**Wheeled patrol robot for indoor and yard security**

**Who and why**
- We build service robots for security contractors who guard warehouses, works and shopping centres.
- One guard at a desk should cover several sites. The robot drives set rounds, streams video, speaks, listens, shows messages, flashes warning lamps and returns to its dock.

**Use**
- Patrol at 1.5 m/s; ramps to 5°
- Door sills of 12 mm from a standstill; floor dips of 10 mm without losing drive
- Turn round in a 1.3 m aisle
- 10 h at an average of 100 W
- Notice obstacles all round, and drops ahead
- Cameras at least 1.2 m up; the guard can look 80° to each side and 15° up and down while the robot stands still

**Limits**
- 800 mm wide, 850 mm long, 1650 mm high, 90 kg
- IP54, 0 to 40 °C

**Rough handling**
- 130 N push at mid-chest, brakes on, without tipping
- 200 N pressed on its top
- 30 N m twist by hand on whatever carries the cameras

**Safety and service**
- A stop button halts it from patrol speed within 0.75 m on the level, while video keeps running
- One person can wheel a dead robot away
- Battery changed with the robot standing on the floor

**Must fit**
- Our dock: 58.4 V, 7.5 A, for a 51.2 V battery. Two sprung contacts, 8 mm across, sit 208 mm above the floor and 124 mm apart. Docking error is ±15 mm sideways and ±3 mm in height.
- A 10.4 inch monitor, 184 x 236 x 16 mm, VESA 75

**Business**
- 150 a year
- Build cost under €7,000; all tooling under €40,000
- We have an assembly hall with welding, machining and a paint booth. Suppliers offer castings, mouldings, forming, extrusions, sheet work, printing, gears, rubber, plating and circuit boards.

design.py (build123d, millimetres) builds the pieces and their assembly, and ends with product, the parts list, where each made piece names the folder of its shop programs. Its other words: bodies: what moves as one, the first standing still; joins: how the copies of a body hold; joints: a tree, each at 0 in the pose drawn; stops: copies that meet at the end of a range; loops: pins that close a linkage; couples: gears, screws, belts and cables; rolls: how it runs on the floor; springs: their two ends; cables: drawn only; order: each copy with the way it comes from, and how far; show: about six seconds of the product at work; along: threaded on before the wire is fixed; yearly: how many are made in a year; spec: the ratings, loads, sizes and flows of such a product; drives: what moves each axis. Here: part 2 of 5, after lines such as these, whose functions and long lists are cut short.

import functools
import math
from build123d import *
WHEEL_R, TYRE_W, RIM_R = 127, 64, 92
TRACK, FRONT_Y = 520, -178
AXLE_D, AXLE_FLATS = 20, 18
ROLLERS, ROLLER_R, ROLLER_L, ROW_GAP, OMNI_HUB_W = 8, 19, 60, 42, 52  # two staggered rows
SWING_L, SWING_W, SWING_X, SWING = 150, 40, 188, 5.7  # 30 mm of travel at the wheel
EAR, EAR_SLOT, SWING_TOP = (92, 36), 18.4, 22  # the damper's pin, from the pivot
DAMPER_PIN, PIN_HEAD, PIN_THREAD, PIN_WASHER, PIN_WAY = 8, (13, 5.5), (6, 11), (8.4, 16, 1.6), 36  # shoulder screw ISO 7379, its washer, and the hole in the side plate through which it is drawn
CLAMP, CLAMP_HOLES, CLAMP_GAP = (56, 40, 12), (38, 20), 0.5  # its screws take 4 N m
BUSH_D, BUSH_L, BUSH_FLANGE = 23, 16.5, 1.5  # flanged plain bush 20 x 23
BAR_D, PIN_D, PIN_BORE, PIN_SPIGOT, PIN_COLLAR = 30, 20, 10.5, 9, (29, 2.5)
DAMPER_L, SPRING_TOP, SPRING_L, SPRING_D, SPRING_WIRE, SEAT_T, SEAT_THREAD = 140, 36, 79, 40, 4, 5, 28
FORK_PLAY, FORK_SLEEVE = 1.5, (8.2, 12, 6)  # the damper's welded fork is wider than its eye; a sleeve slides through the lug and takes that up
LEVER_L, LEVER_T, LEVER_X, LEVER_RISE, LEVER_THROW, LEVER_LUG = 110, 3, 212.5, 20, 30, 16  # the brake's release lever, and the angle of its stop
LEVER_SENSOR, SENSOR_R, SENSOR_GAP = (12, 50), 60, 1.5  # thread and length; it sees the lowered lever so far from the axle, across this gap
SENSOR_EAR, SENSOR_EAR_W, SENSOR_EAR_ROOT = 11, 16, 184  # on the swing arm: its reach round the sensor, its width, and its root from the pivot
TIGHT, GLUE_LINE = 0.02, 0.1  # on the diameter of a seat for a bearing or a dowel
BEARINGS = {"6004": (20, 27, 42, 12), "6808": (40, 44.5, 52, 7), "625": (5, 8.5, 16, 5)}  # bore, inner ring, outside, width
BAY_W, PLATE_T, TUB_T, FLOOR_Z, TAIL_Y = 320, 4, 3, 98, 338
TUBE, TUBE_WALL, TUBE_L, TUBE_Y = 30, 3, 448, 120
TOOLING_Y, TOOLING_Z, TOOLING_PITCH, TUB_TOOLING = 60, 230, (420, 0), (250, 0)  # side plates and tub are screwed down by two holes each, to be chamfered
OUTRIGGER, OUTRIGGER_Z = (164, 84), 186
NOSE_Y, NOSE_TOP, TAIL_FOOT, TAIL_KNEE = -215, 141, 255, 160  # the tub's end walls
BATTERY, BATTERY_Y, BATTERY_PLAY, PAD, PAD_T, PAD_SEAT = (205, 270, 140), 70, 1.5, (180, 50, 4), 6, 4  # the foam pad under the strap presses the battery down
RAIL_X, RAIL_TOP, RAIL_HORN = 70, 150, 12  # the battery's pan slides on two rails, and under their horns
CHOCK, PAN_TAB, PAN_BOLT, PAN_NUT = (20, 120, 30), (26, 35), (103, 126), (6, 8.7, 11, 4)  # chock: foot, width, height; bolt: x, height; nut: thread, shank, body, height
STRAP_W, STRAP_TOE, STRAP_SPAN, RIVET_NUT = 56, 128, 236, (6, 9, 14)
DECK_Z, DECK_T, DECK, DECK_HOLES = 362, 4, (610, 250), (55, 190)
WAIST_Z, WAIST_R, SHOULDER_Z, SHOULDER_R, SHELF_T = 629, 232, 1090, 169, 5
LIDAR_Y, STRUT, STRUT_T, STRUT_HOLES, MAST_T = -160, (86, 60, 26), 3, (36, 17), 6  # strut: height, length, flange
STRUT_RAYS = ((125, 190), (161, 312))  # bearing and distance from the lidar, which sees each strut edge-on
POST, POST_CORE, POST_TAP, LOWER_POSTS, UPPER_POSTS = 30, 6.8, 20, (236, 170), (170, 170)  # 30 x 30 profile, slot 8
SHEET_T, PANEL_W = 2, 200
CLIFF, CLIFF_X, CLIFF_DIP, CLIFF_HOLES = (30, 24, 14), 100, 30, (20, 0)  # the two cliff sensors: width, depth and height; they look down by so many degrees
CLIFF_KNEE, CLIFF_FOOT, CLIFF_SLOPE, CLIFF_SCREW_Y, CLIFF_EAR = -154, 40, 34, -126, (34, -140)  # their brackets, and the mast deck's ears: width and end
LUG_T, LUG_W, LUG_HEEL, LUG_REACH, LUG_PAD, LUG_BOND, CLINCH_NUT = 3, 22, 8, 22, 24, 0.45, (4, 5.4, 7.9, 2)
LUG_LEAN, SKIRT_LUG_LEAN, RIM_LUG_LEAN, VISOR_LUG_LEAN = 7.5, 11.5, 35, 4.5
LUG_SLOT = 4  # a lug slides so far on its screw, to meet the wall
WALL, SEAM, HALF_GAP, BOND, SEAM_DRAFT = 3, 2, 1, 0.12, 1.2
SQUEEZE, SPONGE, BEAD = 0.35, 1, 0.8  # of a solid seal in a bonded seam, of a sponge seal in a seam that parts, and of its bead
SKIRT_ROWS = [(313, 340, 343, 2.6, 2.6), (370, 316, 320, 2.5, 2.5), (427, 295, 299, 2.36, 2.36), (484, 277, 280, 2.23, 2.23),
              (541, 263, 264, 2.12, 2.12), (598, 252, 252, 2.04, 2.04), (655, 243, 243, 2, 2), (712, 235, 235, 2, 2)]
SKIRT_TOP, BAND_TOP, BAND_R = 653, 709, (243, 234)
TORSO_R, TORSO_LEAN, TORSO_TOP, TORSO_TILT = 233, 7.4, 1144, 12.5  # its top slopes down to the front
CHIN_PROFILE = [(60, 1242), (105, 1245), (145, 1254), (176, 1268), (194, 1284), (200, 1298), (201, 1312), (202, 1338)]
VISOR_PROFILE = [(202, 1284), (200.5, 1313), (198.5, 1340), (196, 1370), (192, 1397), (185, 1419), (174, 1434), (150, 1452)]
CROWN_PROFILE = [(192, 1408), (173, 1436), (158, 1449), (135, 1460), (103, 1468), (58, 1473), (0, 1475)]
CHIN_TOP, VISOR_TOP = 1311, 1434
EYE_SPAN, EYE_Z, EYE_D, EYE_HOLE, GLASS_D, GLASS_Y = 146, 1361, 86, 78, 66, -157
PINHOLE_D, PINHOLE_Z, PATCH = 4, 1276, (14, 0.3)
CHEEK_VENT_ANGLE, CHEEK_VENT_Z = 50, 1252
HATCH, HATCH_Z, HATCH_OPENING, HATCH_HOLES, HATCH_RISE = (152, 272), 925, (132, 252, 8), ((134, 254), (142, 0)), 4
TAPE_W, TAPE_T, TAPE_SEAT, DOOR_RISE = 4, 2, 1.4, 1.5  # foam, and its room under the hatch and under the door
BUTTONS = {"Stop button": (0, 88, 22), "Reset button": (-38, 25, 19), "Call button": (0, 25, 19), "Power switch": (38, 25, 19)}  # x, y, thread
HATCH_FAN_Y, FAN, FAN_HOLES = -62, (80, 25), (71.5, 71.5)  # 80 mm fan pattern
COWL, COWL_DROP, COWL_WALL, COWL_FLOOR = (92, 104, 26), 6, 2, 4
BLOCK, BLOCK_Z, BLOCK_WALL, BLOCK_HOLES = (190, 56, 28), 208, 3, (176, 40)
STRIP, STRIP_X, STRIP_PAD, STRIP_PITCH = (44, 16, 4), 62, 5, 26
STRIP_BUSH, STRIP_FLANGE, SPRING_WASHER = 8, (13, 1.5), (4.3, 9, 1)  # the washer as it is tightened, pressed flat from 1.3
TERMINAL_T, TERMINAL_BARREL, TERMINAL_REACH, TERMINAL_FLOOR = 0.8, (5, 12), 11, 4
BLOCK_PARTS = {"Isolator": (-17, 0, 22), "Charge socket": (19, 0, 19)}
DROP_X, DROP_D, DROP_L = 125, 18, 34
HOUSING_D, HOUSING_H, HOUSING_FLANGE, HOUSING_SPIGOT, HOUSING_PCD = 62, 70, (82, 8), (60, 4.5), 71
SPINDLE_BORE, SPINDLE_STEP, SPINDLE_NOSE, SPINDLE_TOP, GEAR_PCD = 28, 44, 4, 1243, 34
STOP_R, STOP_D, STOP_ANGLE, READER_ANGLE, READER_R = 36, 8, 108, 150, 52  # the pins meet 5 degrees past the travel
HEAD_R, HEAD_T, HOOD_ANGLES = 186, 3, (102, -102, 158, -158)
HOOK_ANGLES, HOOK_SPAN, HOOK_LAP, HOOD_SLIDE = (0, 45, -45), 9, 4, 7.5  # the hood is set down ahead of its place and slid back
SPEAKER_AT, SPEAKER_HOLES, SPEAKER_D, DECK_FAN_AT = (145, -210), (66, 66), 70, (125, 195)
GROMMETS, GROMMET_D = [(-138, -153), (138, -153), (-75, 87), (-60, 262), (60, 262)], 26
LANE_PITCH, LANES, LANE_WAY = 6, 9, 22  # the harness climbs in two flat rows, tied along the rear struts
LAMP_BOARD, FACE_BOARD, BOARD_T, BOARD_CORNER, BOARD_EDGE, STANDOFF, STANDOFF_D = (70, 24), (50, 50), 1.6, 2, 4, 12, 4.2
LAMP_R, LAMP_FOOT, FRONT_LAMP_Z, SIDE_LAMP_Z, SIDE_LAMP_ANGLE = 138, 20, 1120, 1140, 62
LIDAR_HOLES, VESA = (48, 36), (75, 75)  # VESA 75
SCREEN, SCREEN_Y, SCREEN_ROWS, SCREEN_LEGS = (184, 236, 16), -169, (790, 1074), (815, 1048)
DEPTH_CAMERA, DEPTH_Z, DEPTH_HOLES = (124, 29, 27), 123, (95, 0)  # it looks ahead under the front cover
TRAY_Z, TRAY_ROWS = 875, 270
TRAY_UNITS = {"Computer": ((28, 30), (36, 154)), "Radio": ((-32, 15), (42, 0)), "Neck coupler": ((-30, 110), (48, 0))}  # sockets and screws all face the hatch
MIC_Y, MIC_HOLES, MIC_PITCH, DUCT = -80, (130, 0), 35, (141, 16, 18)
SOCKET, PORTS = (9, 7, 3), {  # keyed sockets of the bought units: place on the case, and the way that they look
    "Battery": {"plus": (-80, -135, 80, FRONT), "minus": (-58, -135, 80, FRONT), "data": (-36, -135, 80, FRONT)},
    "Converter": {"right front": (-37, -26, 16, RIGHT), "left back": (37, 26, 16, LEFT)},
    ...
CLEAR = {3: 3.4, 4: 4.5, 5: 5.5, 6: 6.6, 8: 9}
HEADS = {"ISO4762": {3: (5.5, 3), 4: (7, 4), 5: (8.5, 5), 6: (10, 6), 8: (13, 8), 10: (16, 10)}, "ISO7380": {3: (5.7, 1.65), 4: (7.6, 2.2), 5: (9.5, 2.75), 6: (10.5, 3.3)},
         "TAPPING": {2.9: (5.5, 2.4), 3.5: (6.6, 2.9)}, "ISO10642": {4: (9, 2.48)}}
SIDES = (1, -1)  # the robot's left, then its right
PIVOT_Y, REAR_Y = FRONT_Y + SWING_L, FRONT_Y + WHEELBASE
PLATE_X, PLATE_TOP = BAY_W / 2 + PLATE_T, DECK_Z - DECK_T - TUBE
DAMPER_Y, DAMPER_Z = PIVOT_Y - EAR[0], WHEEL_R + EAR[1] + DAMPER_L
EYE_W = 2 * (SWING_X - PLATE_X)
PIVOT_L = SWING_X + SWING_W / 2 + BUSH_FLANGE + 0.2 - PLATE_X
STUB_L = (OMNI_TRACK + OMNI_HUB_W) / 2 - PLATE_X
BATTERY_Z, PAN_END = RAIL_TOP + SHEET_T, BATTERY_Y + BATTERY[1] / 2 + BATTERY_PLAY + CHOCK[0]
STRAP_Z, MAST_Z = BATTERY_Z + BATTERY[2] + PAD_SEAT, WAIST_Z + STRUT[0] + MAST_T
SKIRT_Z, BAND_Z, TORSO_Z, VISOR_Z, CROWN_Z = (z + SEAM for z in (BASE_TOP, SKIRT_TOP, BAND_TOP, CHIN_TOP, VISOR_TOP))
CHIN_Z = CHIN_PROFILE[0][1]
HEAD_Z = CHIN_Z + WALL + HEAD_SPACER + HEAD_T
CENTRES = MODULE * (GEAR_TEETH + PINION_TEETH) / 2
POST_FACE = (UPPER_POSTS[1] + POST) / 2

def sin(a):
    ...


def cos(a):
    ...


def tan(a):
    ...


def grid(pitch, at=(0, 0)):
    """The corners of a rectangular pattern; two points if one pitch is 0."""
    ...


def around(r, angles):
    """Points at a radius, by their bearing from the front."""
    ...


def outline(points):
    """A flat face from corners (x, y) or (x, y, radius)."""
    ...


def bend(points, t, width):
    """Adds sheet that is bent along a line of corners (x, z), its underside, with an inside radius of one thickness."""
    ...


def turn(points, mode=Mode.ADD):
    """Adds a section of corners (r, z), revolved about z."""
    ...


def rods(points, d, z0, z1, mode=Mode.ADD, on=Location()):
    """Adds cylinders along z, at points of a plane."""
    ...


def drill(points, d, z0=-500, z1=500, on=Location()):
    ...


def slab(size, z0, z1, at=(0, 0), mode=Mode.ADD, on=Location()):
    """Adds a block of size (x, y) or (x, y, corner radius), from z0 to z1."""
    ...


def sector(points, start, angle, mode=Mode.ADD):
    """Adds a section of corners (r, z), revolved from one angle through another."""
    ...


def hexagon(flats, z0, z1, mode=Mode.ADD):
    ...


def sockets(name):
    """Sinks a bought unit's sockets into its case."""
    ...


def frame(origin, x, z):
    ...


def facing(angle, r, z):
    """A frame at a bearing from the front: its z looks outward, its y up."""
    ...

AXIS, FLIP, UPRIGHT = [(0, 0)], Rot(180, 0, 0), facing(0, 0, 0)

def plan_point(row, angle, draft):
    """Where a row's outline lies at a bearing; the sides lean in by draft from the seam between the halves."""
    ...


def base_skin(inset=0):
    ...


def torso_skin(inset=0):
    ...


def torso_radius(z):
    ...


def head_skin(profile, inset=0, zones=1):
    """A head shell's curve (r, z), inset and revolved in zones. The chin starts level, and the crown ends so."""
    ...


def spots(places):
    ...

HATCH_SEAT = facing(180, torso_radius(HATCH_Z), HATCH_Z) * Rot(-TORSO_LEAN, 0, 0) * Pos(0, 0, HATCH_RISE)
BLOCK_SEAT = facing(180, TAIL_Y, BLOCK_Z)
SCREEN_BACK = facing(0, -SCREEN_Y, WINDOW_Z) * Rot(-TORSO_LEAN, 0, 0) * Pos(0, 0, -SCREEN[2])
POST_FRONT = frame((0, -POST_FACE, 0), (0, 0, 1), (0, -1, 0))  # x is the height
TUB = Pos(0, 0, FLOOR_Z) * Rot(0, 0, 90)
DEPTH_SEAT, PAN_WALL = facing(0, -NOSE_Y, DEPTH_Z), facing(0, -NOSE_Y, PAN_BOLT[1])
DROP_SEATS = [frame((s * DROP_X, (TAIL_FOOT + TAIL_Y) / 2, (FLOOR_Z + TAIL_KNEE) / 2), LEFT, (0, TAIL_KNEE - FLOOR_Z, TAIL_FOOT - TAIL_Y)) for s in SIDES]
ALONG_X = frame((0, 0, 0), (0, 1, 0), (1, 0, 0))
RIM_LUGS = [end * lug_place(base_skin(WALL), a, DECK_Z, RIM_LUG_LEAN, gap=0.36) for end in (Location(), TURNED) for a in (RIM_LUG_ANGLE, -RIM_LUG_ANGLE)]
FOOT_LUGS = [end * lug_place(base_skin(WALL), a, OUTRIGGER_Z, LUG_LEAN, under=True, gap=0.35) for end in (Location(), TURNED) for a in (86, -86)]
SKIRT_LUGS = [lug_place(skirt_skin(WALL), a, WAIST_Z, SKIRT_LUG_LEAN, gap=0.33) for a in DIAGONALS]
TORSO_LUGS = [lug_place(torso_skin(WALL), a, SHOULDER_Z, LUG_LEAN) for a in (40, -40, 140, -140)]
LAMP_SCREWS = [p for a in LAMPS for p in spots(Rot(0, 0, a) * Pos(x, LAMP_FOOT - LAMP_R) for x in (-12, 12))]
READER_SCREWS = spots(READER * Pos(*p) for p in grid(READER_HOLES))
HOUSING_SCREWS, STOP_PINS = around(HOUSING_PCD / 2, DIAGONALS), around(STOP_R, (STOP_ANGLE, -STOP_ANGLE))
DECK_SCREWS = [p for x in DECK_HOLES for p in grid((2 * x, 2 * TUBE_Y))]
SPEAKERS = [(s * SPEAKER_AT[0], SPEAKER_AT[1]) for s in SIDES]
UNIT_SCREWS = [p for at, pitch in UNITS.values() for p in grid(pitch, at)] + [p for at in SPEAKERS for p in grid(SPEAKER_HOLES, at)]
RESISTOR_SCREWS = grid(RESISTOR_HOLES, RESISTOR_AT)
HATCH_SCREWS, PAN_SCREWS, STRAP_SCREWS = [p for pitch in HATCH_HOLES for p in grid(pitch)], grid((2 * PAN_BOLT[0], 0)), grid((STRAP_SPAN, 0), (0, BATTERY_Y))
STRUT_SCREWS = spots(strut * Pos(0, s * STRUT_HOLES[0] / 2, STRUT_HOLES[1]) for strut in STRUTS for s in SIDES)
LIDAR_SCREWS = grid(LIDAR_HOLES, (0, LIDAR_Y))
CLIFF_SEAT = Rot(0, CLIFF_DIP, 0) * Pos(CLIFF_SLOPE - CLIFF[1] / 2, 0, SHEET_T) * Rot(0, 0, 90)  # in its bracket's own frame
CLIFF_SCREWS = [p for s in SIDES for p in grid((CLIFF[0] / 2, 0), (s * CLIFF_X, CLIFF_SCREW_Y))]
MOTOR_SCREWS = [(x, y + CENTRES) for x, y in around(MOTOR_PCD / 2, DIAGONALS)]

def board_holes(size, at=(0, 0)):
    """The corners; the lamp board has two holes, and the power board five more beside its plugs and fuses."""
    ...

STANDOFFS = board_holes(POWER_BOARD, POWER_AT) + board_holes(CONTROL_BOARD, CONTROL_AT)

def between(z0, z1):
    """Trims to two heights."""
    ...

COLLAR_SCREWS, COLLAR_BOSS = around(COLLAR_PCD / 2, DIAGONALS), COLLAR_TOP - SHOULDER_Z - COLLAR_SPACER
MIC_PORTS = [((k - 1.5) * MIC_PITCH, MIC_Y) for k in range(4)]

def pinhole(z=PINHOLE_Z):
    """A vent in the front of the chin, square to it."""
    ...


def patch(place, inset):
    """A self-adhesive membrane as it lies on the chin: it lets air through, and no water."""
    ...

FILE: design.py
def make_vent_patch():
    return patch(pinhole(), WALL + BOND)


def make_cheek_patch():
    return patch(pinhole(CHEEK_VENT_Z), WALL + BOND)


MIC_SCREWS = grid(MIC_HOLES, (0, MIC_Y))


def make_sound_duct():
    """Bonded into the chin: it leads each port to its microphone and nowhere else."""
    with BuildPart() as duct:
        slab((*DUCT[:2], 3), 0, DUCT[2], (0, MIC_Y))
        add(Pos(0, 0, -CHIN_Z) * head_skin(CHIN_PROFILE, WALL + BOND), mode=Mode.INTERSECT)
        drill(MIC_PORTS, PINHOLE_D)
        drill(MIC_SCREWS, 2.3, DUCT[2] - 9, DUCT[2])
    return duct.part


def make_visor():
    with BuildPart() as visor:
        add(Pos(0, 0, -VISOR_Z) * head_skin(VISOR_PROFILE))
        between(0, VISOR_TOP - VISOR_Z)
        add(Pos(0, 0, -VISOR_Z) * head_skin(VISOR_PROFILE, WALL), mode=Mode.SUBTRACT)
        drill(grid((EYE_SPAN, 0), (0, EYE_Z - VISOR_Z)), EYE_HOLE, 0, 300, UPRIGHT)
    return visor.part


def make_crown():
    with BuildPart() as crown:
        add(Pos(0, 0, -CROWN_Z) * head_skin(CROWN_PROFILE))
        between(0, 100)
        add(Pos(0, 0, -CROWN_Z) * head_skin(CROWN_PROFILE, WALL), mode=Mode.SUBTRACT)
    return crown.part


EYES = [Pos(s * EYE_SPAN / 2) * facing(0, -GLASS_Y, EYE_Z) for s in SIDES]


def eye_ring(place):
    """A socket for the eye's glass. Its stepped rim follows the visor; z looks forward from the glass."""
    def visor(inset):
        return place.inverse() * head_skin(VISOR_PROFILE, inset)
    with BuildPart() as rim:
        turn([(EYE_HOLE / 2 - 1.5, -1), (EYE_D / 2, -1), (EYE_D / 2, 50), (EYE_HOLE / 2 - 1.5, 50)])
        add(visor(-2.5), mode=Mode.INTERSECT)
        add(visor(-BOND), mode=Mode.SUBTRACT)
    with BuildPart() as ring:
        turn([(GLASS_D / 2 - 4, -2), (EYE_HOLE / 2 - 0.4, -2), (EYE_HOLE / 2 - 0.4, 50), (EYE_HOLE / 2 - 3, 50), (GLASS_D / 2 + 2, 3), (GLASS_D / 2 + 0.5, 3), (GLASS_D / 2 + 0.5, 0), (GLASS_D / 2 - 4, 0)])
        add(visor(-1.2), mode=Mode.INTERSECT)
        add(rim.part)
    return ring.part


def make_left_eye_ring():
    return eye_ring(EYES[0])


def make_right_eye_ring():
    return eye_ring(EYES[1])


def make_eye_glass():
    with BuildPart() as glass:
        rods(AXIS, GLASS_D, 0, 2)
    return glass.part


def round_seal(outer, inner, lean=1, squeeze=SQUEEZE):
    """An EPDM angle profile: its web fills a seam, and its upstand locates the cover above and turns water back."""
    with BuildPart() as seal:
        turn([(inner - 2, -squeeze), (outer, -squeeze), (outer, SEAM), (inner, SEAM), (inner - lean, SEAM + 5), (inner - 2 - lean, SEAM + 5)])
    return seal.part


def make_band_seal():
    """A sponge web, and a tall upstand whose bead presses on the torso's inside: it stays tight as the covers shrink and grow. z = 0 is the band's top."""
    outer, inner, high, web = TORSO_R + 0.5, TORSO_R - WALL - 0.6, SEAM + 11, SEAM + SPONGE
    bead = torso_radius(BAND_TOP + high - 3) - WALL + BEAD
    with BuildPart() as seal:
        turn([(inner - 2, 0), (outer, 0), (outer, web), (inner, web), (inner - 0.6, high - 5), (bead, high - 3.5), (bead, high - 2.5), (inner - 2, high), (inner - 3.5, high)])
    return seal.part


def make_shoulder_seal():
    """Its web is oval, like the torso's sloping rim."""
    with BuildPart() as seal:
        add(round_seal(176, 174, 2, SPONGE))
        with BuildSketch(Plane.XY.offset(-SPONGE)):
            Ellipse(179, 181.5)
            Circle(175, mode=Mode.SUBTRACT)
        extrude(amount=SEAM + SPONGE)
    return seal.part


def make_base_seal():
    z, a, b, *fullness = SKIRT_ROWS[1]

    def edge(less):
        return Face(Wire([Edge.make_spline([plan_point((0, a - less, b - less, *fullness), angle, 0) for angle in range(180, 540, 10)], periodic=True)]))
    with BuildPart() as seal:
        extrude(Pos(0, 0, -SPONGE) * edge(-1.5), SEAM + SPONGE, dir=(0, 0, 1))
        extrude(edge(6.5), SEAM + 5, dir=(0, 0, 1))
        extrude(edge(8.5), SEAM + 5, both=True, mode=Mode.SUBTRACT)
    return seal.part


def make_deck_seal():
    """Keeps the wheels' spray out of the body. It is notched to close round the lugs."""
    with BuildPart() as seal:
        add(Pos(0, 0, DECK_T - DECK_Z) * base_skin(WALL - 1))
        slab((1000, 500), 0, DECK_T + 0.5, (0, -250), Mode.INTERSECT)
        mirror(about=Plane.XZ)
        slab((DECK[0], DECK[0], DECK[1]), 0, 2 * DECK_T, mode=Mode.SUBTRACT)
        for place in RIM_LUGS:
            slab((20, LUG_W - 1), -15, 15, (10.5, 0), Mode.SUBTRACT, Pos(0, 0, DECK_T - DECK_Z) * place * Pos(LUG_REACH) * Rot(0, -RIM_LUG_LEAN, 0))
    return seal.part


def hatch_way(grow=0):
    return HATCH_OPENING[0] - 7 + 2 * grow, HATCH_OPENING[1] - 11 + 2 * grow, HATCH_OPENING[2] + grow


def make_hatch_frame():
    """A plinth, bonded over the opening in the back, that gives the hatch a flat seat."""
    with BuildPart() as plinth:
        slab((*HATCH, 12), -30, 0)
        add(HATCH_SEAT.inverse() * torso_skin(-BOND), mode=Mode.SUBTRACT)
        slab((HATCH_OPENING[0] - 2, HATCH_OPENING[1] - 6, 8), -19, -1)
        add(HATCH_SEAT.inverse() * torso_skin(WALL), mode=Mode.SUBTRACT)
        slab(hatch_way(), -30, 1, mode=Mode.SUBTRACT)
        slab(hatch_way(TAPE_W + 0.3), -TAPE_SEAT, 1, mode=Mode.SUBTRACT)
        drill(HATCH_SCREWS, 5, -8, 0)
    return plinth.part


def make_hatch_seal():
    with BuildPart() as tape:
        slab(hatch_way(TAPE_W), 0, TAPE_T)
        slab(hatch_way(), 0, TAPE_T, mode=Mode.SUBTRACT)
    return tape.part


def make_hatch():
    with BuildPart() as hatch:
        slab((*HATCH, 12), 0, SHEET_T)
        drill(HATCH_SCREWS + grid(FAN_HOLES, (0, HATCH_FAN_Y)), CLEAR[4])
        for x, y, d in BUTTONS.values():
            drill([(x, y)], d + 0.4)
        for y in range(-32, 33, 8):
            slab((2 * round(math.sqrt(38 ** 2 - y ** 2)), 4, 2), -1, 3, (0, HATCH_FAN_Y + y), Mode.SUBTRACT)
    return hatch.part


def make_rain_cowl():
    """Roofs the hatch's slots, where the cooling air leaves, and is open only downward; the fan's screws hold it, bedded in sealant. The origin is on the fan's axis."""
    wide, high, deep = COWL
    with BuildPart() as cowl:
        slab((wide, high, 8), 0, deep, (0, -COWL_DROP))
        fillet(cowl.faces().sort_by(Axis.Z)[-1].edges(), 4)
        slab((wide - 2 * COWL_WALL, high + 20, 6), 0, deep - COWL_WALL - 1, (0, -COWL_DROP - COWL_WALL - 10), Mode.SUBTRACT)
        rods(grid(FAN_HOLES), 12, 0, deep - 1)
        for x, y in grid(FAN_HOLES):  # webs from the screw wells to the sides
            slab((6, 4), 0, deep - 2, (math.copysign(wide / 2 - 4, x), y))
        drill(grid(FAN_HOLES), 8.4, COWL_FLOOR, deep)
        drill(grid(FAN_HOLES), CLEAR[4])
    return cowl.part


def lug(lean, pad=-1, nut=False, t=LUG_T):
    """An angle with its foot on a plate and its pad bonded to a shell; the foot has a slot, or the hole for a clinch nut."""
    with BuildPart() as angle:
        bend([(-LUG_HEEL, 0), (LUG_REACH, 0), (LUG_REACH - pad * LUG_PAD * sin(lean), pad * LUG_PAD * cos(lean))], t, LUG_W)
        if nut:
            drill(AXIS, CLINCH_NUT[1])
        else:
            slab((CLEAR[4] + LUG_SLOT, CLEAR[4], CLEAR[4] / 2), -1, t + 1, mode=Mode.SUBTRACT)
    return angle.part


def make_shell_lug():
    return lug(LUG_LEAN)


def make_skirt_lug():
    return lug(SKIRT_LUG_LEAN)


def make_rim_lug():
    return lug(RIM_LUG_LEAN, nut=True)


def make_visor_lug():
    return lug(VISOR_LUG_LEAN, 1, True, SHEET_T)


def make_visor_hook():
    """Bonded inside the visor's face. Its toe rides under the head plate's edge and draws the hood down on its seal; z = 0 is the plate's underside."""
    toe, leg = HEAD_R - HOOK_LAP, HEAD_R + 1
    with BuildPart() as hook:
        sector([(toe, -3.6), (leg + 5, -3.6), (leg + 5, 4.5), (leg + 15, 4.5), (leg + 15, 28), (leg + 5, 28), (leg, 8), (leg, 0), (toe + 2, 0), (toe, -1.2)], -90 - HOOK_SPAN / 2, HOOK_SPAN)
        add(Pos(0, 0, HEAD_T - HEAD_Z) * head_skin(VISOR_PROFILE, WALL + BOND), mode=Mode.INTERSECT)
    return hook.part


TUB_LINE = [(NOSE_Y, NOSE_TOP), (NOSE_Y, FLOOR_Z), (TAIL_FOOT, FLOOR_Z), (TAIL_Y, TAIL_KNEE), (TAIL_Y, 244)]
FORK_SLEEVE_X = SWING_X + EYE_W / 2
DAMPER_LUG_X = FORK_SLEEVE_X + FORK_PLAY


def make_side_plate():
    """x is the robot's y, and y the height."""
    with BuildPart() as plate:
        extrude(outline([(-221, FLOOR_Z - 6, 10), (258, FLOOR_Z - 6, 10), (TAIL_Y + 6, 156, 10), (TAIL_Y + 6, 250, 10), (200, PLATE_TOP, 10), (-165, PLATE_TOP, 10), (-221, 240, 10)]), PLATE_T)
        drill([(PIVOT_Y, WHEEL_R), (REAR_Y, WHEEL_R)], BAR_D + 0.4)
        drill([(DAMPER_Y, DAMPER_Z)], 8.3)
        drill(grid(TOOLING_PITCH, (TOOLING_Y, TOOLING_Z)), CLEAR[6])
        drill([(DAMPER_Y, DAMPER_Z - DAMPER_L)], PIN_WAY)  # the head of the damper's pin swings in this hole
        slab((24, 50, 12), -1, 5, (FRONT_Y, WHEEL_R + 2), Mode.SUBTRACT)  # the motor's lead swings in this slot
        slab((250, 86, 20), -1, 5, (50, 252), Mode.SUBTRACT)
    return plate.part


def make_tub():
    """The battery bay's floor with its end walls; x is the robot's y."""
    nose, tail = TUB.inverse() * DEPTH_SEAT, TUB.inverse() * BLOCK_SEAT
    with BuildPart() as tub:
        bend([(y, z - FLOOR_Z) for y, z in TUB_LINE], TUB_T, BAY_W)
        for wide, x in ((96, 0), (50, 112), (50, -112)):  # drains, between the rails and beside them
            slab((170, wide, 16), -1, 5, ((PIVOT_Y + REAR_Y) / 2, x), Mode.SUBTRACT)
        drill(grid(TUB_TOOLING, (TOOLING_Y, 0)), CLEAR[6], -1, 5)
        drill(PAN_SCREWS, PAN_NUT[1], -5, 1, TUB.inverse() * PAN_WALL)
        drill(grid(DEPTH_HOLES), CLEAR[4], -5, 1, nose)
        drill([PORTS["Depth camera"]["in"][:2]], 18, -5, 1, nose)
        for seat in DROP_SEATS:
            drill(AXIS, DROP_D + 0.5, -5, 1, TUB.inverse() * seat)
        drill(grid(BLOCK_HOLES), CLEAR[3], -5, 1, tail)
        slab((156, 36, 8), -5, 1, mode=Mode.SUBTRACT, on=tail)
    return tub.part


def make_battery_rail():
    """Stands on the tub's floor; x is the robot's y, and y the height. The horn at its end holds the pan down."""
    front, floor, end, horn = NOSE_Y + TUB_T, FLOOR_Z + TUB_T, PAN_END + 1, BATTERY_Z + 0.5
    with BuildPart() as rail:
        extrude(outline([(front + 5, floor), (end + 22, floor), (end + 22, horn + 14, 10), (end - RAIL_HORN, horn + 14, 4), (end - RAIL_HORN, horn + 3), (end - RAIL_HORN / 2, horn), (end, horn),
                         (end, RAIL_TOP), (front, RAIL_TOP, 9), (front, floor + 5)]), TUB_T)
        drill([(PIVOT_Y, WHEEL_R), (REAR_Y, WHEEL_R)], BAR_D + 1.5)
        for y, long in (((NOSE_Y + PIVOT_Y) / 2, 126), ((PIVOT_Y + REAR_Y) / 2, 166)):
            slab((long, 26, 13), -1, 5, (y, (floor + RAIL_TOP) / 2), Mode.SUBTRACT)
    return rail.part


def make_cross_tube():
    with BuildPart() as tube:
        slab((TUBE, TUBE, 4), -TUBE_L / 2, TUBE_L / 2, on=ALONG_X)
        slab((TUBE - 2 * TUBE_WALL, TUBE - 2 * TUBE_WALL, 1), -TUBE_L, TUBE_L, mode=Mode.SUBTRACT, on=ALONG_X)
        drill([(s * x, 0) for x in DECK_HOLES for s in SIDES], RIVET_NUT[1], 0, TUBE)
    return tube.part


def make_damper_lug():
    with BuildPart() as ear:
        extrude(outline([(PLATE_TOP - DAMPER_Z, 13), (-13, 13, 13), (-13, -13, 13), (PLATE_TOP - DAMPER_Z, -13)]), PLATE_T)
        drill(AXIS, FORK_SLEEVE[1] + 0.3)
    return ear.part


def make_outrigger():
    """Carries the base covers' lower lugs; its origin is on the side plate."""
    long, wide = OUTRIGGER
    with BuildPart() as arm:
        extrude(outline([(0, -wide / 2), (long, -wide / 2 + 6, 6), (long, wide / 2 - 6, 6), (0, wide / 2)]), PLATE_T)
        slab((104, 44, 22), -1, 5, (72, 0), Mode.SUBTRACT)
        drill([(x - PLATE_X, y) for x, y in spots(FOOT_LUGS) if x > 0], 4)
    return arm.part


BAR_SEAT, BAR_THREAD = 11, 37


def make_cross_bar():
    """Passes through both side plates and is welded to them from inside. The seats for a pivot pin or a stub axle in each end are reamed after welding."""
    r, end, seat = BAR_D / 2, PLATE_X, PIN_D / 2
    with BuildPart() as bar:
        turn([(0, -end), (r - 0.5, -end), (r, 0.5 - end), (r, end - 0.5), (r - 0.5, end), (0, end)])
        for way in SIDES:
            hole = [(0, 0), (seat + 0.5, 0), (seat, 0.5), (seat, BAR_SEAT), (5, BAR_SEAT + (seat - 5) * tan(31)), (5, BAR_THREAD), (4.25, BAR_THREAD), (4.25, BAR_THREAD + 7), (0, BAR_THREAD + 7 + 4.25 * tan(20))]
            turn([(x, way * (end - depth)) for x, depth in hole], Mode.SUBTRACT)
    return bar.part


def pin_section(steps, length, journal):
    """A hollow pin: a spigot below z = 0, a collar, then steps (diameter, height) and the journal."""
    bore, spigot = PIN_BORE / 2, (PIN_D - 0.04) / 2
    points, z = [(bore, -PIN_SPIGOT), (spigot - 0.5, -PIN_SPIGOT), (spigot, 0.5 - PIN_SPIGOT), (spigot, 0)], 0
    for d, top in [PIN_COLLAR, *steps]:
        points, z = points + [(d / 2, z), (d / 2, top)], top
    return points + [(journal / 2, z), (journal / 2, length - 0.8), (journal / 2 - 0.4, length), (bore, length)]


PIVOT_SECTION = pin_section([], PIVOT_L, PIN_D - 0.04)
STUB_SECTION = pin_section([(26, STUB_L - OMNI_HUB_W)], STUB_L, PIN_D)


def make_pivot_pin():
    with BuildPart() as pin:
        turn(PIVOT_SECTION)
    return pin.part


def make_stub_axle():
    with BuildPart() as axle:
        turn(STUB_SECTION)
    return axle.part


def sleeve(bore, outside, length):
    with BuildPart() as ring:
        turn([(bore / 2, 0), (outside / 2, 0), (outside / 2, length), (bore / 2, length)])
    return ring.part


BEARING_SPACER = (PIN_D + 0.5, 26, OMNI_HUB_W - 2 * BEARINGS["6004"][3])


def make_bearing_spacer():
    return sleeve(*BEARING_SPACER)


def on_lever(r, above=0):
    """A place on the swing arm, by its distance along the lowered brake lever and above it."""
    return SWING_L + r * cos(LEVER_RISE) - above * sin(LEVER_RISE), r * sin(LEVER_RISE) + above * cos(LEVER_RISE)


AXLE_SEAT, SWING_WINDOW, SENSOR_AT, SENSOR_HOLE = AXLE_D + 0.1, ((50, 2), 22), on_lever(SENSOR_R), LEVER_SENSOR[0] + 0.5
SWING_OUTLINE = [(-22, -25, 20), (SWING_L - 34, CLAMP_GAP - AXLE_FLATS / 2, 20), (SWING_L - AXLE_SEAT / 2, CLAMP_GAP - AXLE_FLATS / 2), (SWING_L - AXLE_SEAT / 2, AXLE_FLATS / 2, 5.5),
                 (SWING_L + AXLE_SEAT / 2, AXLE_FLATS / 2, 5.5), (SWING_L + AXLE_SEAT / 2, CLAMP_GAP - AXLE_FLATS / 2), (SWING_L + CLAMP[0] / 2, CLAMP_GAP - AXLE_FLATS / 2, 2),
                 *((*on_lever(SENSOR_R + SENSOR_EAR, -s * SENSOR_EAR), SENSOR_EAR - 1) for s in SIDES),
                 (SWING_L + CLAMP[0] / 2, SWING_TOP, 8), (EAR[0] + 14, SWING_TOP, 8), (EAR[0] + 14, EAR[1] + 18, 14), (-22, 17, 20)]
ARM_TOP = frame((0, SWING_TOP, 0), (1, 0, 0), (0, 1, 0))


def make_swing_arm():
    """The origin is the pivot; x runs to the axle, y up. The same piece serves both sides."""
    half = SWING_W / 2
    with BuildPart() as arm:
        extrude(Pos(0, 0, -half) * outline(SWING_OUTLINE), SWING_W)
        slab((300, EAR_SLOT), 0, 40, mode=Mode.SUBTRACT, on=ARM_TOP)  # fork for the damper's eye
        drill(AXIS, BUSH_D)
        for way in SIDES:
            turn([(0, way * half), (BUSH_D / 2 + 0.5, way * half), (BUSH_D / 2, way * (half - 0.5)), (0, way * (half - 0.5))], Mode.SUBTRACT)
        drill([SWING_WINDOW[0]], SWING_WINDOW[1])
        drill([EAR], DAMPER_PIN)
        for end in (Location(), FLIP):  # the ear for the lever's sensor is thinner, to make room for its nuts
            slab((100, 100), SENSOR_EAR_W / 2, half, (SENSOR_EAR_ROOT + 50, 0), Mode.SUBTRACT, end)
        drill([SENSOR_AT], SENSOR_HOLE)
        drill(grid(CLAMP_HOLES, (SWING_L, 0)), CLEAR[6], -40, 1, ARM_TOP)
    return arm.part


def make_axle_clamp():
    """Drawn up against the axle's lower flat."""
    with BuildPart() as cap:
        slab(CLAMP[:2], -CLAMP[2], 0)
        drill(grid(CLAMP_HOLES), 6)
    return cap.part


def make_bush():
    with BuildPart() as bush:
        turn([(10.03, -BUSH_L + BUSH_FLANGE), (BUSH_D / 2, -BUSH_L + BUSH_FLANGE), (BUSH_D / 2, 0), (15, 0), (15, BUSH_FLANGE), (10.03, BUSH_FLANGE)])
    return bush.part


def damper_length(angle):
    """Eye to eye, with the swing arm raised by an angle."""
    return math.hypot(EAR[0] * cos(angle) - EAR[1] * sin(angle) - EAR[0], EAR[0] * sin(angle) + EAR[1] * cos(angle) - EAR[1] - DAMPER_L)


STROKE = (damper_length(SWING) - DAMPER_L, damper_length(-SWING) - DAMPER_L)
PISTON, SEAT_SPAN = (-62, -52), (5 - SPRING_TOP - SPRING_L, -SPRING_TOP - SPRING_L - SEAT_T - 1)


def make_damper_body():
    """The origin is the upper eye."""
    with BuildPart() as body:
        turn([(0, -6), (9, -6), (9, -24), (22, 6 - SPRING_TOP), (22, -SPRING_TOP), (15.5, -SPRING_TOP), (15.5, -44), (12, -46), (12, -80), (4.05, -80),
              (4.05, PISTON[0] - STROKE[1]), (9.05, PISTON[0] - STROKE[1]), (9.05, PISTON[1] - STROKE[0]), (0, PISTON[1] - STROKE[0])])
        rods(AXIS, 22, -10, 10, on=ALONG_X)
        rods(AXIS, 14, 0.15 - EYE_W / 2, EYE_W / 2 - 0.15, on=ALONG_X)
        drill(AXIS, 8.1, on=ALONG_X)
    return body.part


def make_damper_rod():
    top, low = SEAT_SPAN
    with BuildPart() as rod:
        turn([(0, PISTON[1]), (9, PISTON[1]), (9, PISTON[0]), (4, PISTON[0]), (4, top), (SEAT_THREAD / 2, top), (SEAT_THREAD / 2, low), (8, low), (7, 6 - DAMPER_L), (0, 6 - DAMPER_L)])
        rods([(0, -DAMPER_L)], 20, 0.2 - EAR_SLOT / 2, EAR_SLOT / 2 - 0.2, on=ALONG_X)
        drill([(0, -DAMPER_L)], 8.1, on=ALONG_X)
    return rod.part


def make_damper_pin():
    """Shoulder screw ISO 7379: it slides through the swing arm's fork from inside, and comes out with the wheel in place. z = 0 is under its head."""
    (head, high), (d, long), r = PIN_HEAD, PIN_THREAD, (DAMPER_PIN - 0.04) / 2
    with BuildPart() as pin:
        turn([(0, -SWING_W - long), (d / 2 - 0.6, -SWING_W - long), (d / 2, 0.6 - SWING_W - long), (d / 2, -SWING_W), (r - 0.3, -SWING_W), (r, 0.3 - SWING_W), (r, 0),
              (head / 2, 0), (head / 2, high - 0.5), (head / 2 - 0.5, high), (0, high)])
        hexagon(4, high - 3.3, high, Mode.SUBTRACT)
    return pin.part


def make_spring():
    return sleeve(SPRING_D - 2 * SPRING_WIRE, SPRING_D, SPRING_L)


def make_spring_seat():
    """A threaded ring that passes over the lower eye and sets the preload."""
    bore, spigot = SEAT_THREAD / 2, SPRING_D / 2 - SPRING_WIRE - 0.2
    with BuildPart() as seat:
        turn([(bore, 0), (SPRING_D / 2 + 2, 0), (SPRING_D / 2 + 2, SEAT_T), (spigot, SEAT_T), (spigot, SEAT_T + 2), (bore, SEAT_T + 2)])
    return seat.part

def make_hub_stator():
    """Axle with two flats, bearings, wound stator, encoder and brake of a 10 inch hub motor; z points outward."""
    end, lever = SWING_X - SWING_W / 2 - 2 - TRACK / 2, LEVER_X - TRACK / 2
    with BuildPart() as stator:
        turn([(0, 34), (21, 34), (21, 24), (14, 24), (14, 21), (32, 21), (32, 17), (14, 17), (14, 4), (54, 4), (54, 15), (80, 15), (80, -15), (54, -15), (54, -4), (14, -4),
              (14, -10), (42, -10), (42, -27), (14, -27), (14, -30), (21, -30), (21, -42), (13, -42), (13, end + SWING_W + 2), (AXLE_D / 2, end + SWING_W + 2), (AXLE_D / 2, end), (0, end)])
        with PolarLocations(72, 27):
            Box(20, 6, 32, mode=Mode.SUBTRACT)
        for s in SIDES:
            slab((10, 30), end, end + SWING_W + 2, (s * (AXLE_FLATS / 2 + 5), 0), Mode.SUBTRACT)
        sector([(12, lever - 4), (15.5, lever - 4), (15.5, -42), (12, -42)], -LEVER_LUG / 2, LEVER_LUG)  # the lever's stop
    return stator.part


def make_brake_lever():
    """Part of the hub motor, within reach under the nose. Lifted, it turns a cam that holds the brake off, and the robot can be wheeled away."""
    with BuildPart() as lever:
        rods(AXIS, 38, -4, 4)
        extrude(Pos(0, 0, -LEVER_T / 2) * outline([(0, -10), (LEVER_L, -7, 6), (LEVER_L, 7, 6), (0, 10)]), LEVER_T)
        drill(AXIS, 26.1)
        sector([(12, -5), (15.7, -5), (15.7, 5), (12, 5)], 90 - LEVER_RISE - LEVER_THROW - LEVER_LUG / 2, LEVER_THROW + LEVER_LUG, Mode.SUBTRACT)
    return lever.part


def make_lever_sensor():
    """Its outputs are on only while the brake lever lies before it, so a lifted lever or a broken lead opens the stop circuit. z = 0 is its face."""
    d, long = LEVER_SENSOR
    with BuildPart() as sensor:
        turn([(0, -long), (d / 2 - 1, -long), (d / 2, 1 - long), (d / 2, -0.5), (d / 2 - 0.5, 0), (0, 0)])
    return sensor.part


def make_hub_rotor():
    """Rim with its magnets, and the two domed side covers."""
    lip = TYRE_W / 2
    with BuildPart() as rotor:
        turn([(0, 48), (34, 48, 150), (RIM_R + 4, lip + 2, 3), (RIM_R + 4, lip - 5), (RIM_R, lip - 5), (RIM_R, 5 - lip), (RIM_R + 4, 5 - lip), (RIM_R + 4, -lip - 2, 3), (38, -44, 100), (21.05, -44),
              (21.05, -30), (27, -30), (27, -38), (85, -29), (85, -16), (81, -16), (81, 16), (85, 16), (85, 29), (27, 39), (27, 24), (21.05, 24), (21.05, 34.2), (0, 34.2)])
    return rotor.part


def make_tyre():
    lip, pairs = TYRE_W / 2, 28
    with BuildPart() as tyre:
        half = [(WHEEL_R, 12, 40), (WHEEL_R - 5, lip, 14), (RIM_R + 4, lip), (RIM_R + 4, lip - 5), (RIM_R, lip - 5)]
        turn([(p[0], -p[1], *p[2:]) for p in half[::-1]] + half)
        grooves = [Rot(0, 0, (k + 0.25 * s) * 360 / pairs) * Pos(WHEEL_R - 3, 0, s * 15) * Rot(0, -s * 9, 0) * Rot(s * 35, 0, 0) * Solid.make_box(8, 2.5, 28, Plane((0, -1.25, -14))) for k in range(pairs) for s in SIDES]
        add(grooves, mode=Mode.SUBTRACT)  # chevron tread
    return tyre.part


ROLLER_PLACES = [Rot(0, 0, (k + 0.25 * s) * 360 / ROLLERS) * frame((WHEEL_R - ROLLER_R, 0, s * ROW_GAP / 2), (1, 0, 0), (0, 1, 0)) for s in SIDES for k in range(ROLLERS)]


def make_omni_hub():
    """Hub, two star plates and the roller pins of a 10 inch omni wheel."""
    bore, _, outside, wide = BEARINGS["6004"]
    half = OMNI_HUB_W / 2
    with BuildPart() as hub:
        for s in SIDES:
            rods(AXIS, 2 * WHEEL_R - 14, s * ROW_GAP / 2 - 5, s * ROW_GAP / 2 + 5)
        add([p * Solid.make_box(60, 20, ROLLER_L + 1, Plane((-ROLLER_R - 2, -10, -ROLLER_L / 2 - 0.5))) for p in ROLLER_PLACES], mode=Mode.SUBTRACT)
        add([p * Solid.make_cylinder(3, ROLLER_L + 8, Plane((0, 0, -ROLLER_L / 2 - 4))) for p in ROLLER_PLACES])
        rods(AXIS, 60, -half, half)
        drill(around(56, range(0, 360, 60)), 34)
        drill(AXIS, outside - 6)
        drill(AXIS, outside - TIGHT, half - wide, half)
        drill(AXIS, outside - TIGHT, -half, wide - half)
    return hub.part


def make_omni_roller():
    """A barrel whose flank lies on the wheel's circle."""
    end = math.sqrt(WHEEL_R ** 2 - (ROLLER_L / 2) ** 2) - WHEEL_R + ROLLER_R
    with BuildPart() as roller:
        with BuildSketch(Plane.XZ):
            with BuildLine():
                ThreePointArc((end, -ROLLER_L / 2), (ROLLER_R, 0), (end, ROLLER_L / 2))
                Polyline((end, ROLLER_L / 2), (3.1, ROLLER_L / 2), (3.1, -ROLLER_L / 2), (end, -ROLLER_L / 2))
            make_face()
        revolve(axis=Axis.Z)
    return roller.part


def make_battery():
    """Sixteen iron-phosphate cells and their management board, in a sealed case."""
    with BuildPart() as pack:
        slab((*BATTERY[:2], 6), 0, BATTERY[2])
        sockets("Battery")
    return pack.part


def make_battery_pad():
    with BuildPart() as pad:
        slab(PAD, 0, PAD_T)
    return pad.part


def make_battery_pan():
    """A drawer: with the front cover off, two screws out and its plugs undone, the battery slides out forward. x is the robot's y."""
    tab, waist, strap = PAN_BOLT[0] + PAN_TAB[0] / 2, RAIL_X + 14, STRAP_W / 2 + 4
    plan = [(NOSE_Y - 5, tab), (NOSE_Y + 25, tab), (NOSE_Y + 60, waist), (BATTERY_Y - strap - 40, waist), (BATTERY_Y - strap, STRAP_TOE, 6), (BATTERY_Y + strap, STRAP_TOE, 6), (BATTERY_Y + strap + 40, waist), (PAN_END, waist, 6)]
    with BuildPart() as pan:
        bend([(NOSE_Y, -PAN_TAB[1]), (NOSE_Y, 0), (PAN_END, 0)], SHEET_T, 2 * STRAP_TOE)
        extrude(outline(plan + [(p[0], -p[1], *p[2:]) for p in plan[::-1]]), 50, both=True, mode=Mode.INTERSECT)
        slab((20, 2 * (tab - PAN_TAB[0])), -50, -9, (NOSE_Y, 0), Mode.SUBTRACT)  # clears the depth camera
        slab((32, 110, 15), -1, 3, (NOSE_Y + 46, 0), Mode.SUBTRACT)  # for the hand
        slab((BATTERY[1] - 50, 2 * RAIL_X - 36, 16), -1, 3, (BATTERY_Y, 0), Mode.SUBTRACT)
        drill([(y, x) for x, y in STRAP_SCREWS], PAN_NUT[1], -1, 3)
        drill(PAN_SCREWS, CLEAR[6] + 0.9, -1, 3, (Pos(0, 0, RAIL_TOP - FLOOR_Z) * TUB).inverse() * PAN_WALL)
    return pan.part


def make_battery_chock():
    """An angle that takes the battery's weight in braking; x points at the battery."""
    with BuildPart() as chock:
        bend([(-CHOCK[0], 0), (0, 0), (0, CHOCK[2])], SHEET_T, CHOCK[1])
    return chock.part


def make_battery_strap():
    """The origin is under the middle of its top."""
    leg, drop = BATTERY[0] / 2 + BATTERY_PLAY, STRAP_Z - BATTERY_Z
    with BuildPart() as strap:
        bend([(-STRAP_TOE, -drop), (-leg, -drop), (-leg, 0), (leg, 0), (leg, -drop), (STRAP_TOE, -drop)], SHEET_T, STRAP_W)
        drill(grid((STRAP_SPAN, 0)), CLEAR[6] + 0.9)
    return strap.part


STRIP_SCREWS = [p for s in SIDES for p in grid((STRIP_PITCH, 0), (s * STRIP_X, 0))]


def make_charge_block():
    """An insulating box on the tub's end wall: two pads for the charging strips, the socket and the isolator."""
    wide, high, deep = BLOCK
    with BuildPart() as block:
        slab((wide, high, 6), 0, deep)
        slab((wide - 2 * BLOCK_WALL, high - 2 * BLOCK_WALL, 3), 0, deep - BLOCK_WALL, mode=Mode.SUBTRACT)
        rods(grid(BLOCK_HOLES), 11, 0, deep)
        drill(grid(BLOCK_HOLES), 2.3, 0, 12)
        for s in SIDES:
            slab((STRIP[0] + 4, STRIP[1] + 4, 2), deep, deep + STRIP_PAD, (s * STRIP_X, 0))
        drill(STRIP_SCREWS, STRIP_BUSH + 0.5)
        for x, y, d in BLOCK_PARTS.values():
            drill([(x, y)], d + 0.4)
    return block.part


def make_charge_strip():
    with BuildPart() as strip:
        slab(STRIP[:2], 0, STRIP[2])
        with Locations(*[(x, y, STRIP[2]) for x, y in grid((STRIP_PITCH, 0))]):
            CounterSinkHole(CLEAR[4] / 2, HEADS["ISO10642"][4][0] / 2, counter_sink_angle=90)
    return strip.part


BUSH_SHANK = STRIP_PAD + BLOCK_WALL + TAPE_SEAT
STRIP_BUSH_SECTION = [(CLEAR[4] / 2, 0), (STRIP_BUSH / 2 - 0.3, 0), (STRIP_BUSH / 2, -0.3), (STRIP_BUSH / 2, -BUSH_SHANK), (STRIP_FLANGE[0] / 2, -BUSH_SHANK),
                      (STRIP_FLANGE[0] / 2, -BUSH_SHANK - STRIP_FLANGE[1]), (CLEAR[4] / 2, -BUSH_SHANK - STRIP_FLANGE[1])]


def make_strip_bush():
    """Carries the screw's pull and the charging current through the block, metal on metal; the nylon bears only a sponge washer's squeeze. z = 0 lies against the strip."""
    with BuildPart() as bush:
        turn(STRIP_BUSH_SECTION)
    return bush.part


def make_ring_terminal():
    """Crimped onto a charging lead; its barrel stands up from the tongue."""
    (bore, ring, _), (barrel, long) = SPRING_WASHER, TERMINAL_BARREL
    with BuildPart() as terminal:
        rods(AXIS, ring, 0, TERMINAL_T)
        slab((TERMINAL_REACH, barrel - 1), 0, TERMINAL_T, (TERMINAL_REACH / 2, 0))
        rods([(TERMINAL_REACH, 0)], barrel, 0, long)
        drill(AXIS, bore)
        drill([(TERMINAL_REACH, 0)], barrel - 1.2, TERMINAL_FLOOR, long)
    return terminal.part


# ---- Decks and posts
def make_base_deck():
    """Its underside is z = 0."""
    with BuildPart() as deck:
        slab((DECK[0], DECK[0], DECK[1]), 0, DECK_T)
        drill(DECK_SCREWS, CLEAR[6])
        drill(grid(LOWER_POSTS), CLEAR[8])
        drill(UNIT_SCREWS + RESISTOR_SCREWS, 4)
        drill(STANDOFFS, STANDOFF_D)
        drill(grid(FAN_HOLES, DECK_FAN_AT), CLEAR[4])
        for at in spots(RIM_LUGS):  # the base covers slide in along y
            slab((CLEAR[4], CLEAR[4] + LUG_SLOT, CLEAR[4] / 2), -1, 5, at, Mode.SUBTRACT)
        drill([DECK_FAN_AT], FAN[0] - 4)
        drill(SPEAKERS, SPEAKER_D)  # the speakers sound down through the wheel wells
        drill(GROMMETS, GROMMET_D)
    return deck.part


def post_section():
    """A 30 x 30 profile with four 8 mm T-slots."""
    h = POST / 2
    side = [(-h, -h, 2), (-4.1, -h), (-4.1, 2.2 - h), (-8.2, 2.2 - h), (-8.2, 4.5 - h), (-4, 9 - h), (4, 9 - h), (8.2, 4.5 - h), (8.2, 2.2 - h), (4.1, 2.2 - h), (4.1, -h)]
    return [(p[0] * c - p[1] * s, p[0] * s + p[1] * c, *p[2:]) for c, s in ((1, 0), (0, 1), (-1, 0), (0, -1)) for p in side]


def post(length):
    with BuildPart() as profile:
        extrude(outline(post_section()), length)
        drill(AXIS, POST_CORE)
        drill(AXIS, 8, 0, POST_TAP)
        drill(AXIS, 8, length - POST_TAP, length)
    return profile.part


LOWER_POST_L, UPPER_POST_L = WAIST_Z - SHELF_T - DECK_Z, SHOULDER_Z - SHELF_T - MAST_Z


def make_lower_post():
    return post(LOWER_POST_L)


def make_upper_post():
    return post(UPPER_POST_L)


def make_slot_nut():
    """For slot 8; z = 0 is the post's face. Its sprung ball keeps it where it is put."""
    with BuildPart() as nut:
        extrude(Pos(0, 3) * (Plane.XZ * outline([(3.9, -0.4), (3.9, -2.2), (7.5, -2.2), (7.5, -4.5), (5, -7), (-5, -7), (-7.5, -4.5), (-7.5, -2.2), (-3.9, -2.2), (-3.9, -0.4)])), 10, both=True)
        with Locations((0, 8, -6.5)):
            Sphere(2.5)
        drill(AXIS, 5)
    return nut.part


def lane_ways():
    """Cuts the ways for the harness, along the rear struts' outer faces."""
    angle, r = STRUT_RAYS[1]
    for s in SIDES:
        slab((LANE_WAY, STRUT[1], 2), -1, 10, (s * (LANE_WAY + STRUT_T) / 2, r), Mode.SUBTRACT, Pos(0, LIDAR_Y) * Rot(0, 0, s * (angle - 180)))


def make_waist_deck():
    """Closed at the back, where it roofs the control board."""
    with BuildPart() as deck:
        rods(AXIS, 2 * WAIST_R, 0, SHELF_T)
        drill(grid(LOWER_POSTS), CLEAR[8])
        drill(STRUT_SCREWS, CLEAR[5])
        drill(LIDAR_SCREWS, CLEAR[3])
        drill(spots(SKIRT_LUGS), 4)
        lane_ways()
        slab((160, 170, 30), -1, 6, (0, 0), Mode.SUBTRACT)  # ways for air
        for s in SIDES:
            slab((66, 100, 28), -1, 6, (s * 175, 50), Mode.SUBTRACT)
            slab((66, 66, 28), -1, 6, (s * 85, -155), Mode.SUBTRACT)
    return deck.part


def make_strut():
    """A channel between waist deck and mast deck. Edge-on to the lidar, it hides about one degree; x points up."""
    high, long, flange = STRUT
    with BuildPart() as strut:
        bend([(-high / 2, flange), (-high / 2, 0), (high / 2, 0), (high / 2, flange)], STRUT_T, long)
        drill(grid((STRUT_HOLES[0], 0), (0, STRUT_HOLES[1])), 5, on=ALONG_X)
    return strut.part


def make_mast_deck():
    """Carries the upper posts and, on two ears, the cliff sensors, above all that the lidar can see."""
    inner, outer = (CLIFF_X - s * CLIFF_EAR[0] / 2 for s in SIDES)
    half = [(inner, -108, 6), (inner, CLIFF_EAR[1], 6), (outer, CLIFF_EAR[1], 6), (outer, -100, 10), (190, -42, 8), (170, -3, 8), (104, 40, 40), (104, 110), (118, 167, 6), (82, 180, 6), (56, 104, 20)]
    with BuildPart() as deck:
        extrude(outline(half + [(-p[0], *p[1:]) for p in half[::-1]]), MAST_T)
        slab((110, 128, 16), -1, 7, (0, 8), Mode.SUBTRACT)
        drill(grid(UPPER_POSTS), CLEAR[8])
        drill(STRUT_SCREWS, CLEAR[5])
        drill(CLIFF_SCREWS, 4)
        lane_ways()
    return deck.part


def make_cliff_bracket():
    """Screwed under an ear of the mast deck; its end dips, and aims the sensor. The origin is at the bend, and x points ahead."""
    with BuildPart() as bracket:
        bend([(-CLIFF_FOOT, 0), (0, 0), (CLIFF_SLOPE * cos(CLIFF_DIP), -CLIFF_SLOPE * sin(CLIFF_DIP))], SHEET_T, CLIFF[0])
        drill([(CLIFF_KNEE - y, x - CLIFF_X) for x, y in CLIFF_SCREWS if x > 0], CLEAR[4], -1, SHEET_T + 1)
        drill(grid(CLIFF_HOLES), CLEAR[3], -SHEET_T - 1, 1, CLIFF_SEAT)
    return bracket.part


SHOULDER_WAYS, SHOULDER_WAY = grid((210, 0), (0, 5)), (40, 70, 18)


def make_shoulder_plate():
    with BuildPart() as plate:
        rods(AXIS, 2 * SHOULDER_R, 0, SHELF_T)
        drill(AXIS, HOUSING_SPIGOT[0] + 0.2)
        drill([(0, CENTRES)], 22.2)
        drill(grid(UPPER_POSTS), CLEAR[8])
        drill(HOUSING_SCREWS + spots(TORSO_LUGS) + LAMP_SCREWS, 4)
        drill(MOTOR_SCREWS, CLEAR[3])
        drill(COLLAR_SCREWS, CLEAR[4])
        drill(STOP_PINS, STOP_D - TIGHT)
        drill(READER_SCREWS, 3)
        for at in SHOULDER_WAYS:
            slab(SHOULDER_WAY, -1, 6, at, Mode.SUBTRACT)
    return plate.part


def post_screws(rows):
    return [(z, s * UPPER_POSTS[0] / 2) for z in rows for s in SIDES]


SCREEN_BRACKET = SCREEN_BACK * Pos(0, 0, -SHEET_T) * Rot(0, 0, 90)


def make_screen_bracket():
    """A hat section that stands on the mast deck, and whose top leans with the chest; the origin is behind the screen's middle, x up."""
    def own(y, z):
        p = (SCREEN_BRACKET.inverse() * Pos(0, y, z)).position
        return p.X, p.Z
    low, high = SCREEN_LEGS
    top = [((z - SCREEN_BRACKET.position.Z) / cos(TORSO_LEAN), 0) for z in SCREEN_LEGS]
    with BuildPart() as hat:
        bend([own(-POST_FACE, MAST_Z), own(-POST_FACE, low), *top, own(-POST_FACE, high), own(-POST_FACE, SCREEN_ROWS[1] + 10)], SHEET_T, PANEL_W)
        drill(post_screws(SCREEN_ROWS), CLEAR[5], -1, 3, SCREEN_BRACKET.inverse() * POST_FRONT)
        drill(grid(VESA), CLEAR[4], -1, 3)
        slab((40, 110, 10), -1, 3, (-76, 0), Mode.SUBTRACT)  # for the screen's plug
    return hat.part


TRAY_SCREWS = [p for at, pitch in TRAY_UNITS.values() for p in grid(pitch, at)]


def make_computer_tray():
    """Stands on the mast deck. Its units come out through the hatch."""
    with BuildPart() as tray:
        slab((PANEL_W, 2 * (TRAY_Z - MAST_Z), 8), 0, SHEET_T)
        drill(grid((UPPER_POSTS[0], TRAY_ROWS)), CLEAR[5])
        drill(TRAY_SCREWS, CLINCH_NUT[1])
        slab((120, 66, 12), -1, 3, (0, -104), Mode.SUBTRACT)  # for air, and the screen's lead
    return tray.part


def lamp_bracket(z):
    """Stands on the shoulder plate and holds a lamp board at height z; the board faces -y."""
    high = z - SHOULDER_Z
    with BuildPart() as bracket:
        slab((40, LAMP_FOOT + 4, 3), 0, 4, (0, LAMP_FOOT / 2 + 6))
        slab((40, 4), 0, high + 6, (0, 6))
        slab((LAMP_BOARD[0], 12, 3), -8, -4, (0, high), on=UPRIGHT)
        rods(board_holes(LAMP_BOARD, (0, high)), 7, -4, 0, on=UPRIGHT)
        drill(board_holes(LAMP_BOARD, (0, high)), 2.3, on=UPRIGHT)
        drill(grid((24, 0), (0, LAMP_FOOT)), CLEAR[4], -1, 5)
    return bracket.part


def make_front_lamp_bracket():
    return lamp_bracket(FRONT_LAMP_Z)


def make_side_lamp_bracket():
    return lamp_bracket(SIDE_LAMP_Z)


# ---- Neck
def housing_section():
    """z = 0 is the flange's seat. A 6808 bearing lies against a shoulder in each end."""
    seat, wide, low, body = (BEARINGS["6808"][2] - TIGHT) / 2, BEARINGS["6808"][3], -HOUSING_SPIGOT[1], HOUSING_D / 2
    spigot, (flange, thick) = HOUSING_SPIGOT[0] / 2, HOUSING_FLANGE
    return [(seat + 0.5, low), (spigot - 0.5, low), (spigot, low + 0.5), (spigot, 0), (flange / 2, 0), (flange / 2, thick), (body, thick), (body, HOUSING_H - 0.5), (body - 0.5, HOUSING_H),
            (seat + 0.5, HOUSING_H), (seat, HOUSING_H - 0.5), (seat, HOUSING_H - wide), (seat - 2, HOUSING_H - wide), (seat - 2, low + wide), (seat, low + wide), (seat, low + 0.5)]


def make_neck_housing():
    with BuildPart() as housing:
        turn(housing_section())
        drill(HOUSING_SCREWS, CLEAR[4], -1, 9)
    return housing.part


NECK_SPACER = (BEARINGS["6808"][0] + 0.2, SPINDLE_STEP, HOUSING_H + HOUSING_SPIGOT[1] - 2 * BEARINGS["6808"][3])


def make_neck_spacer():
    return sleeve(*NECK_SPACER)
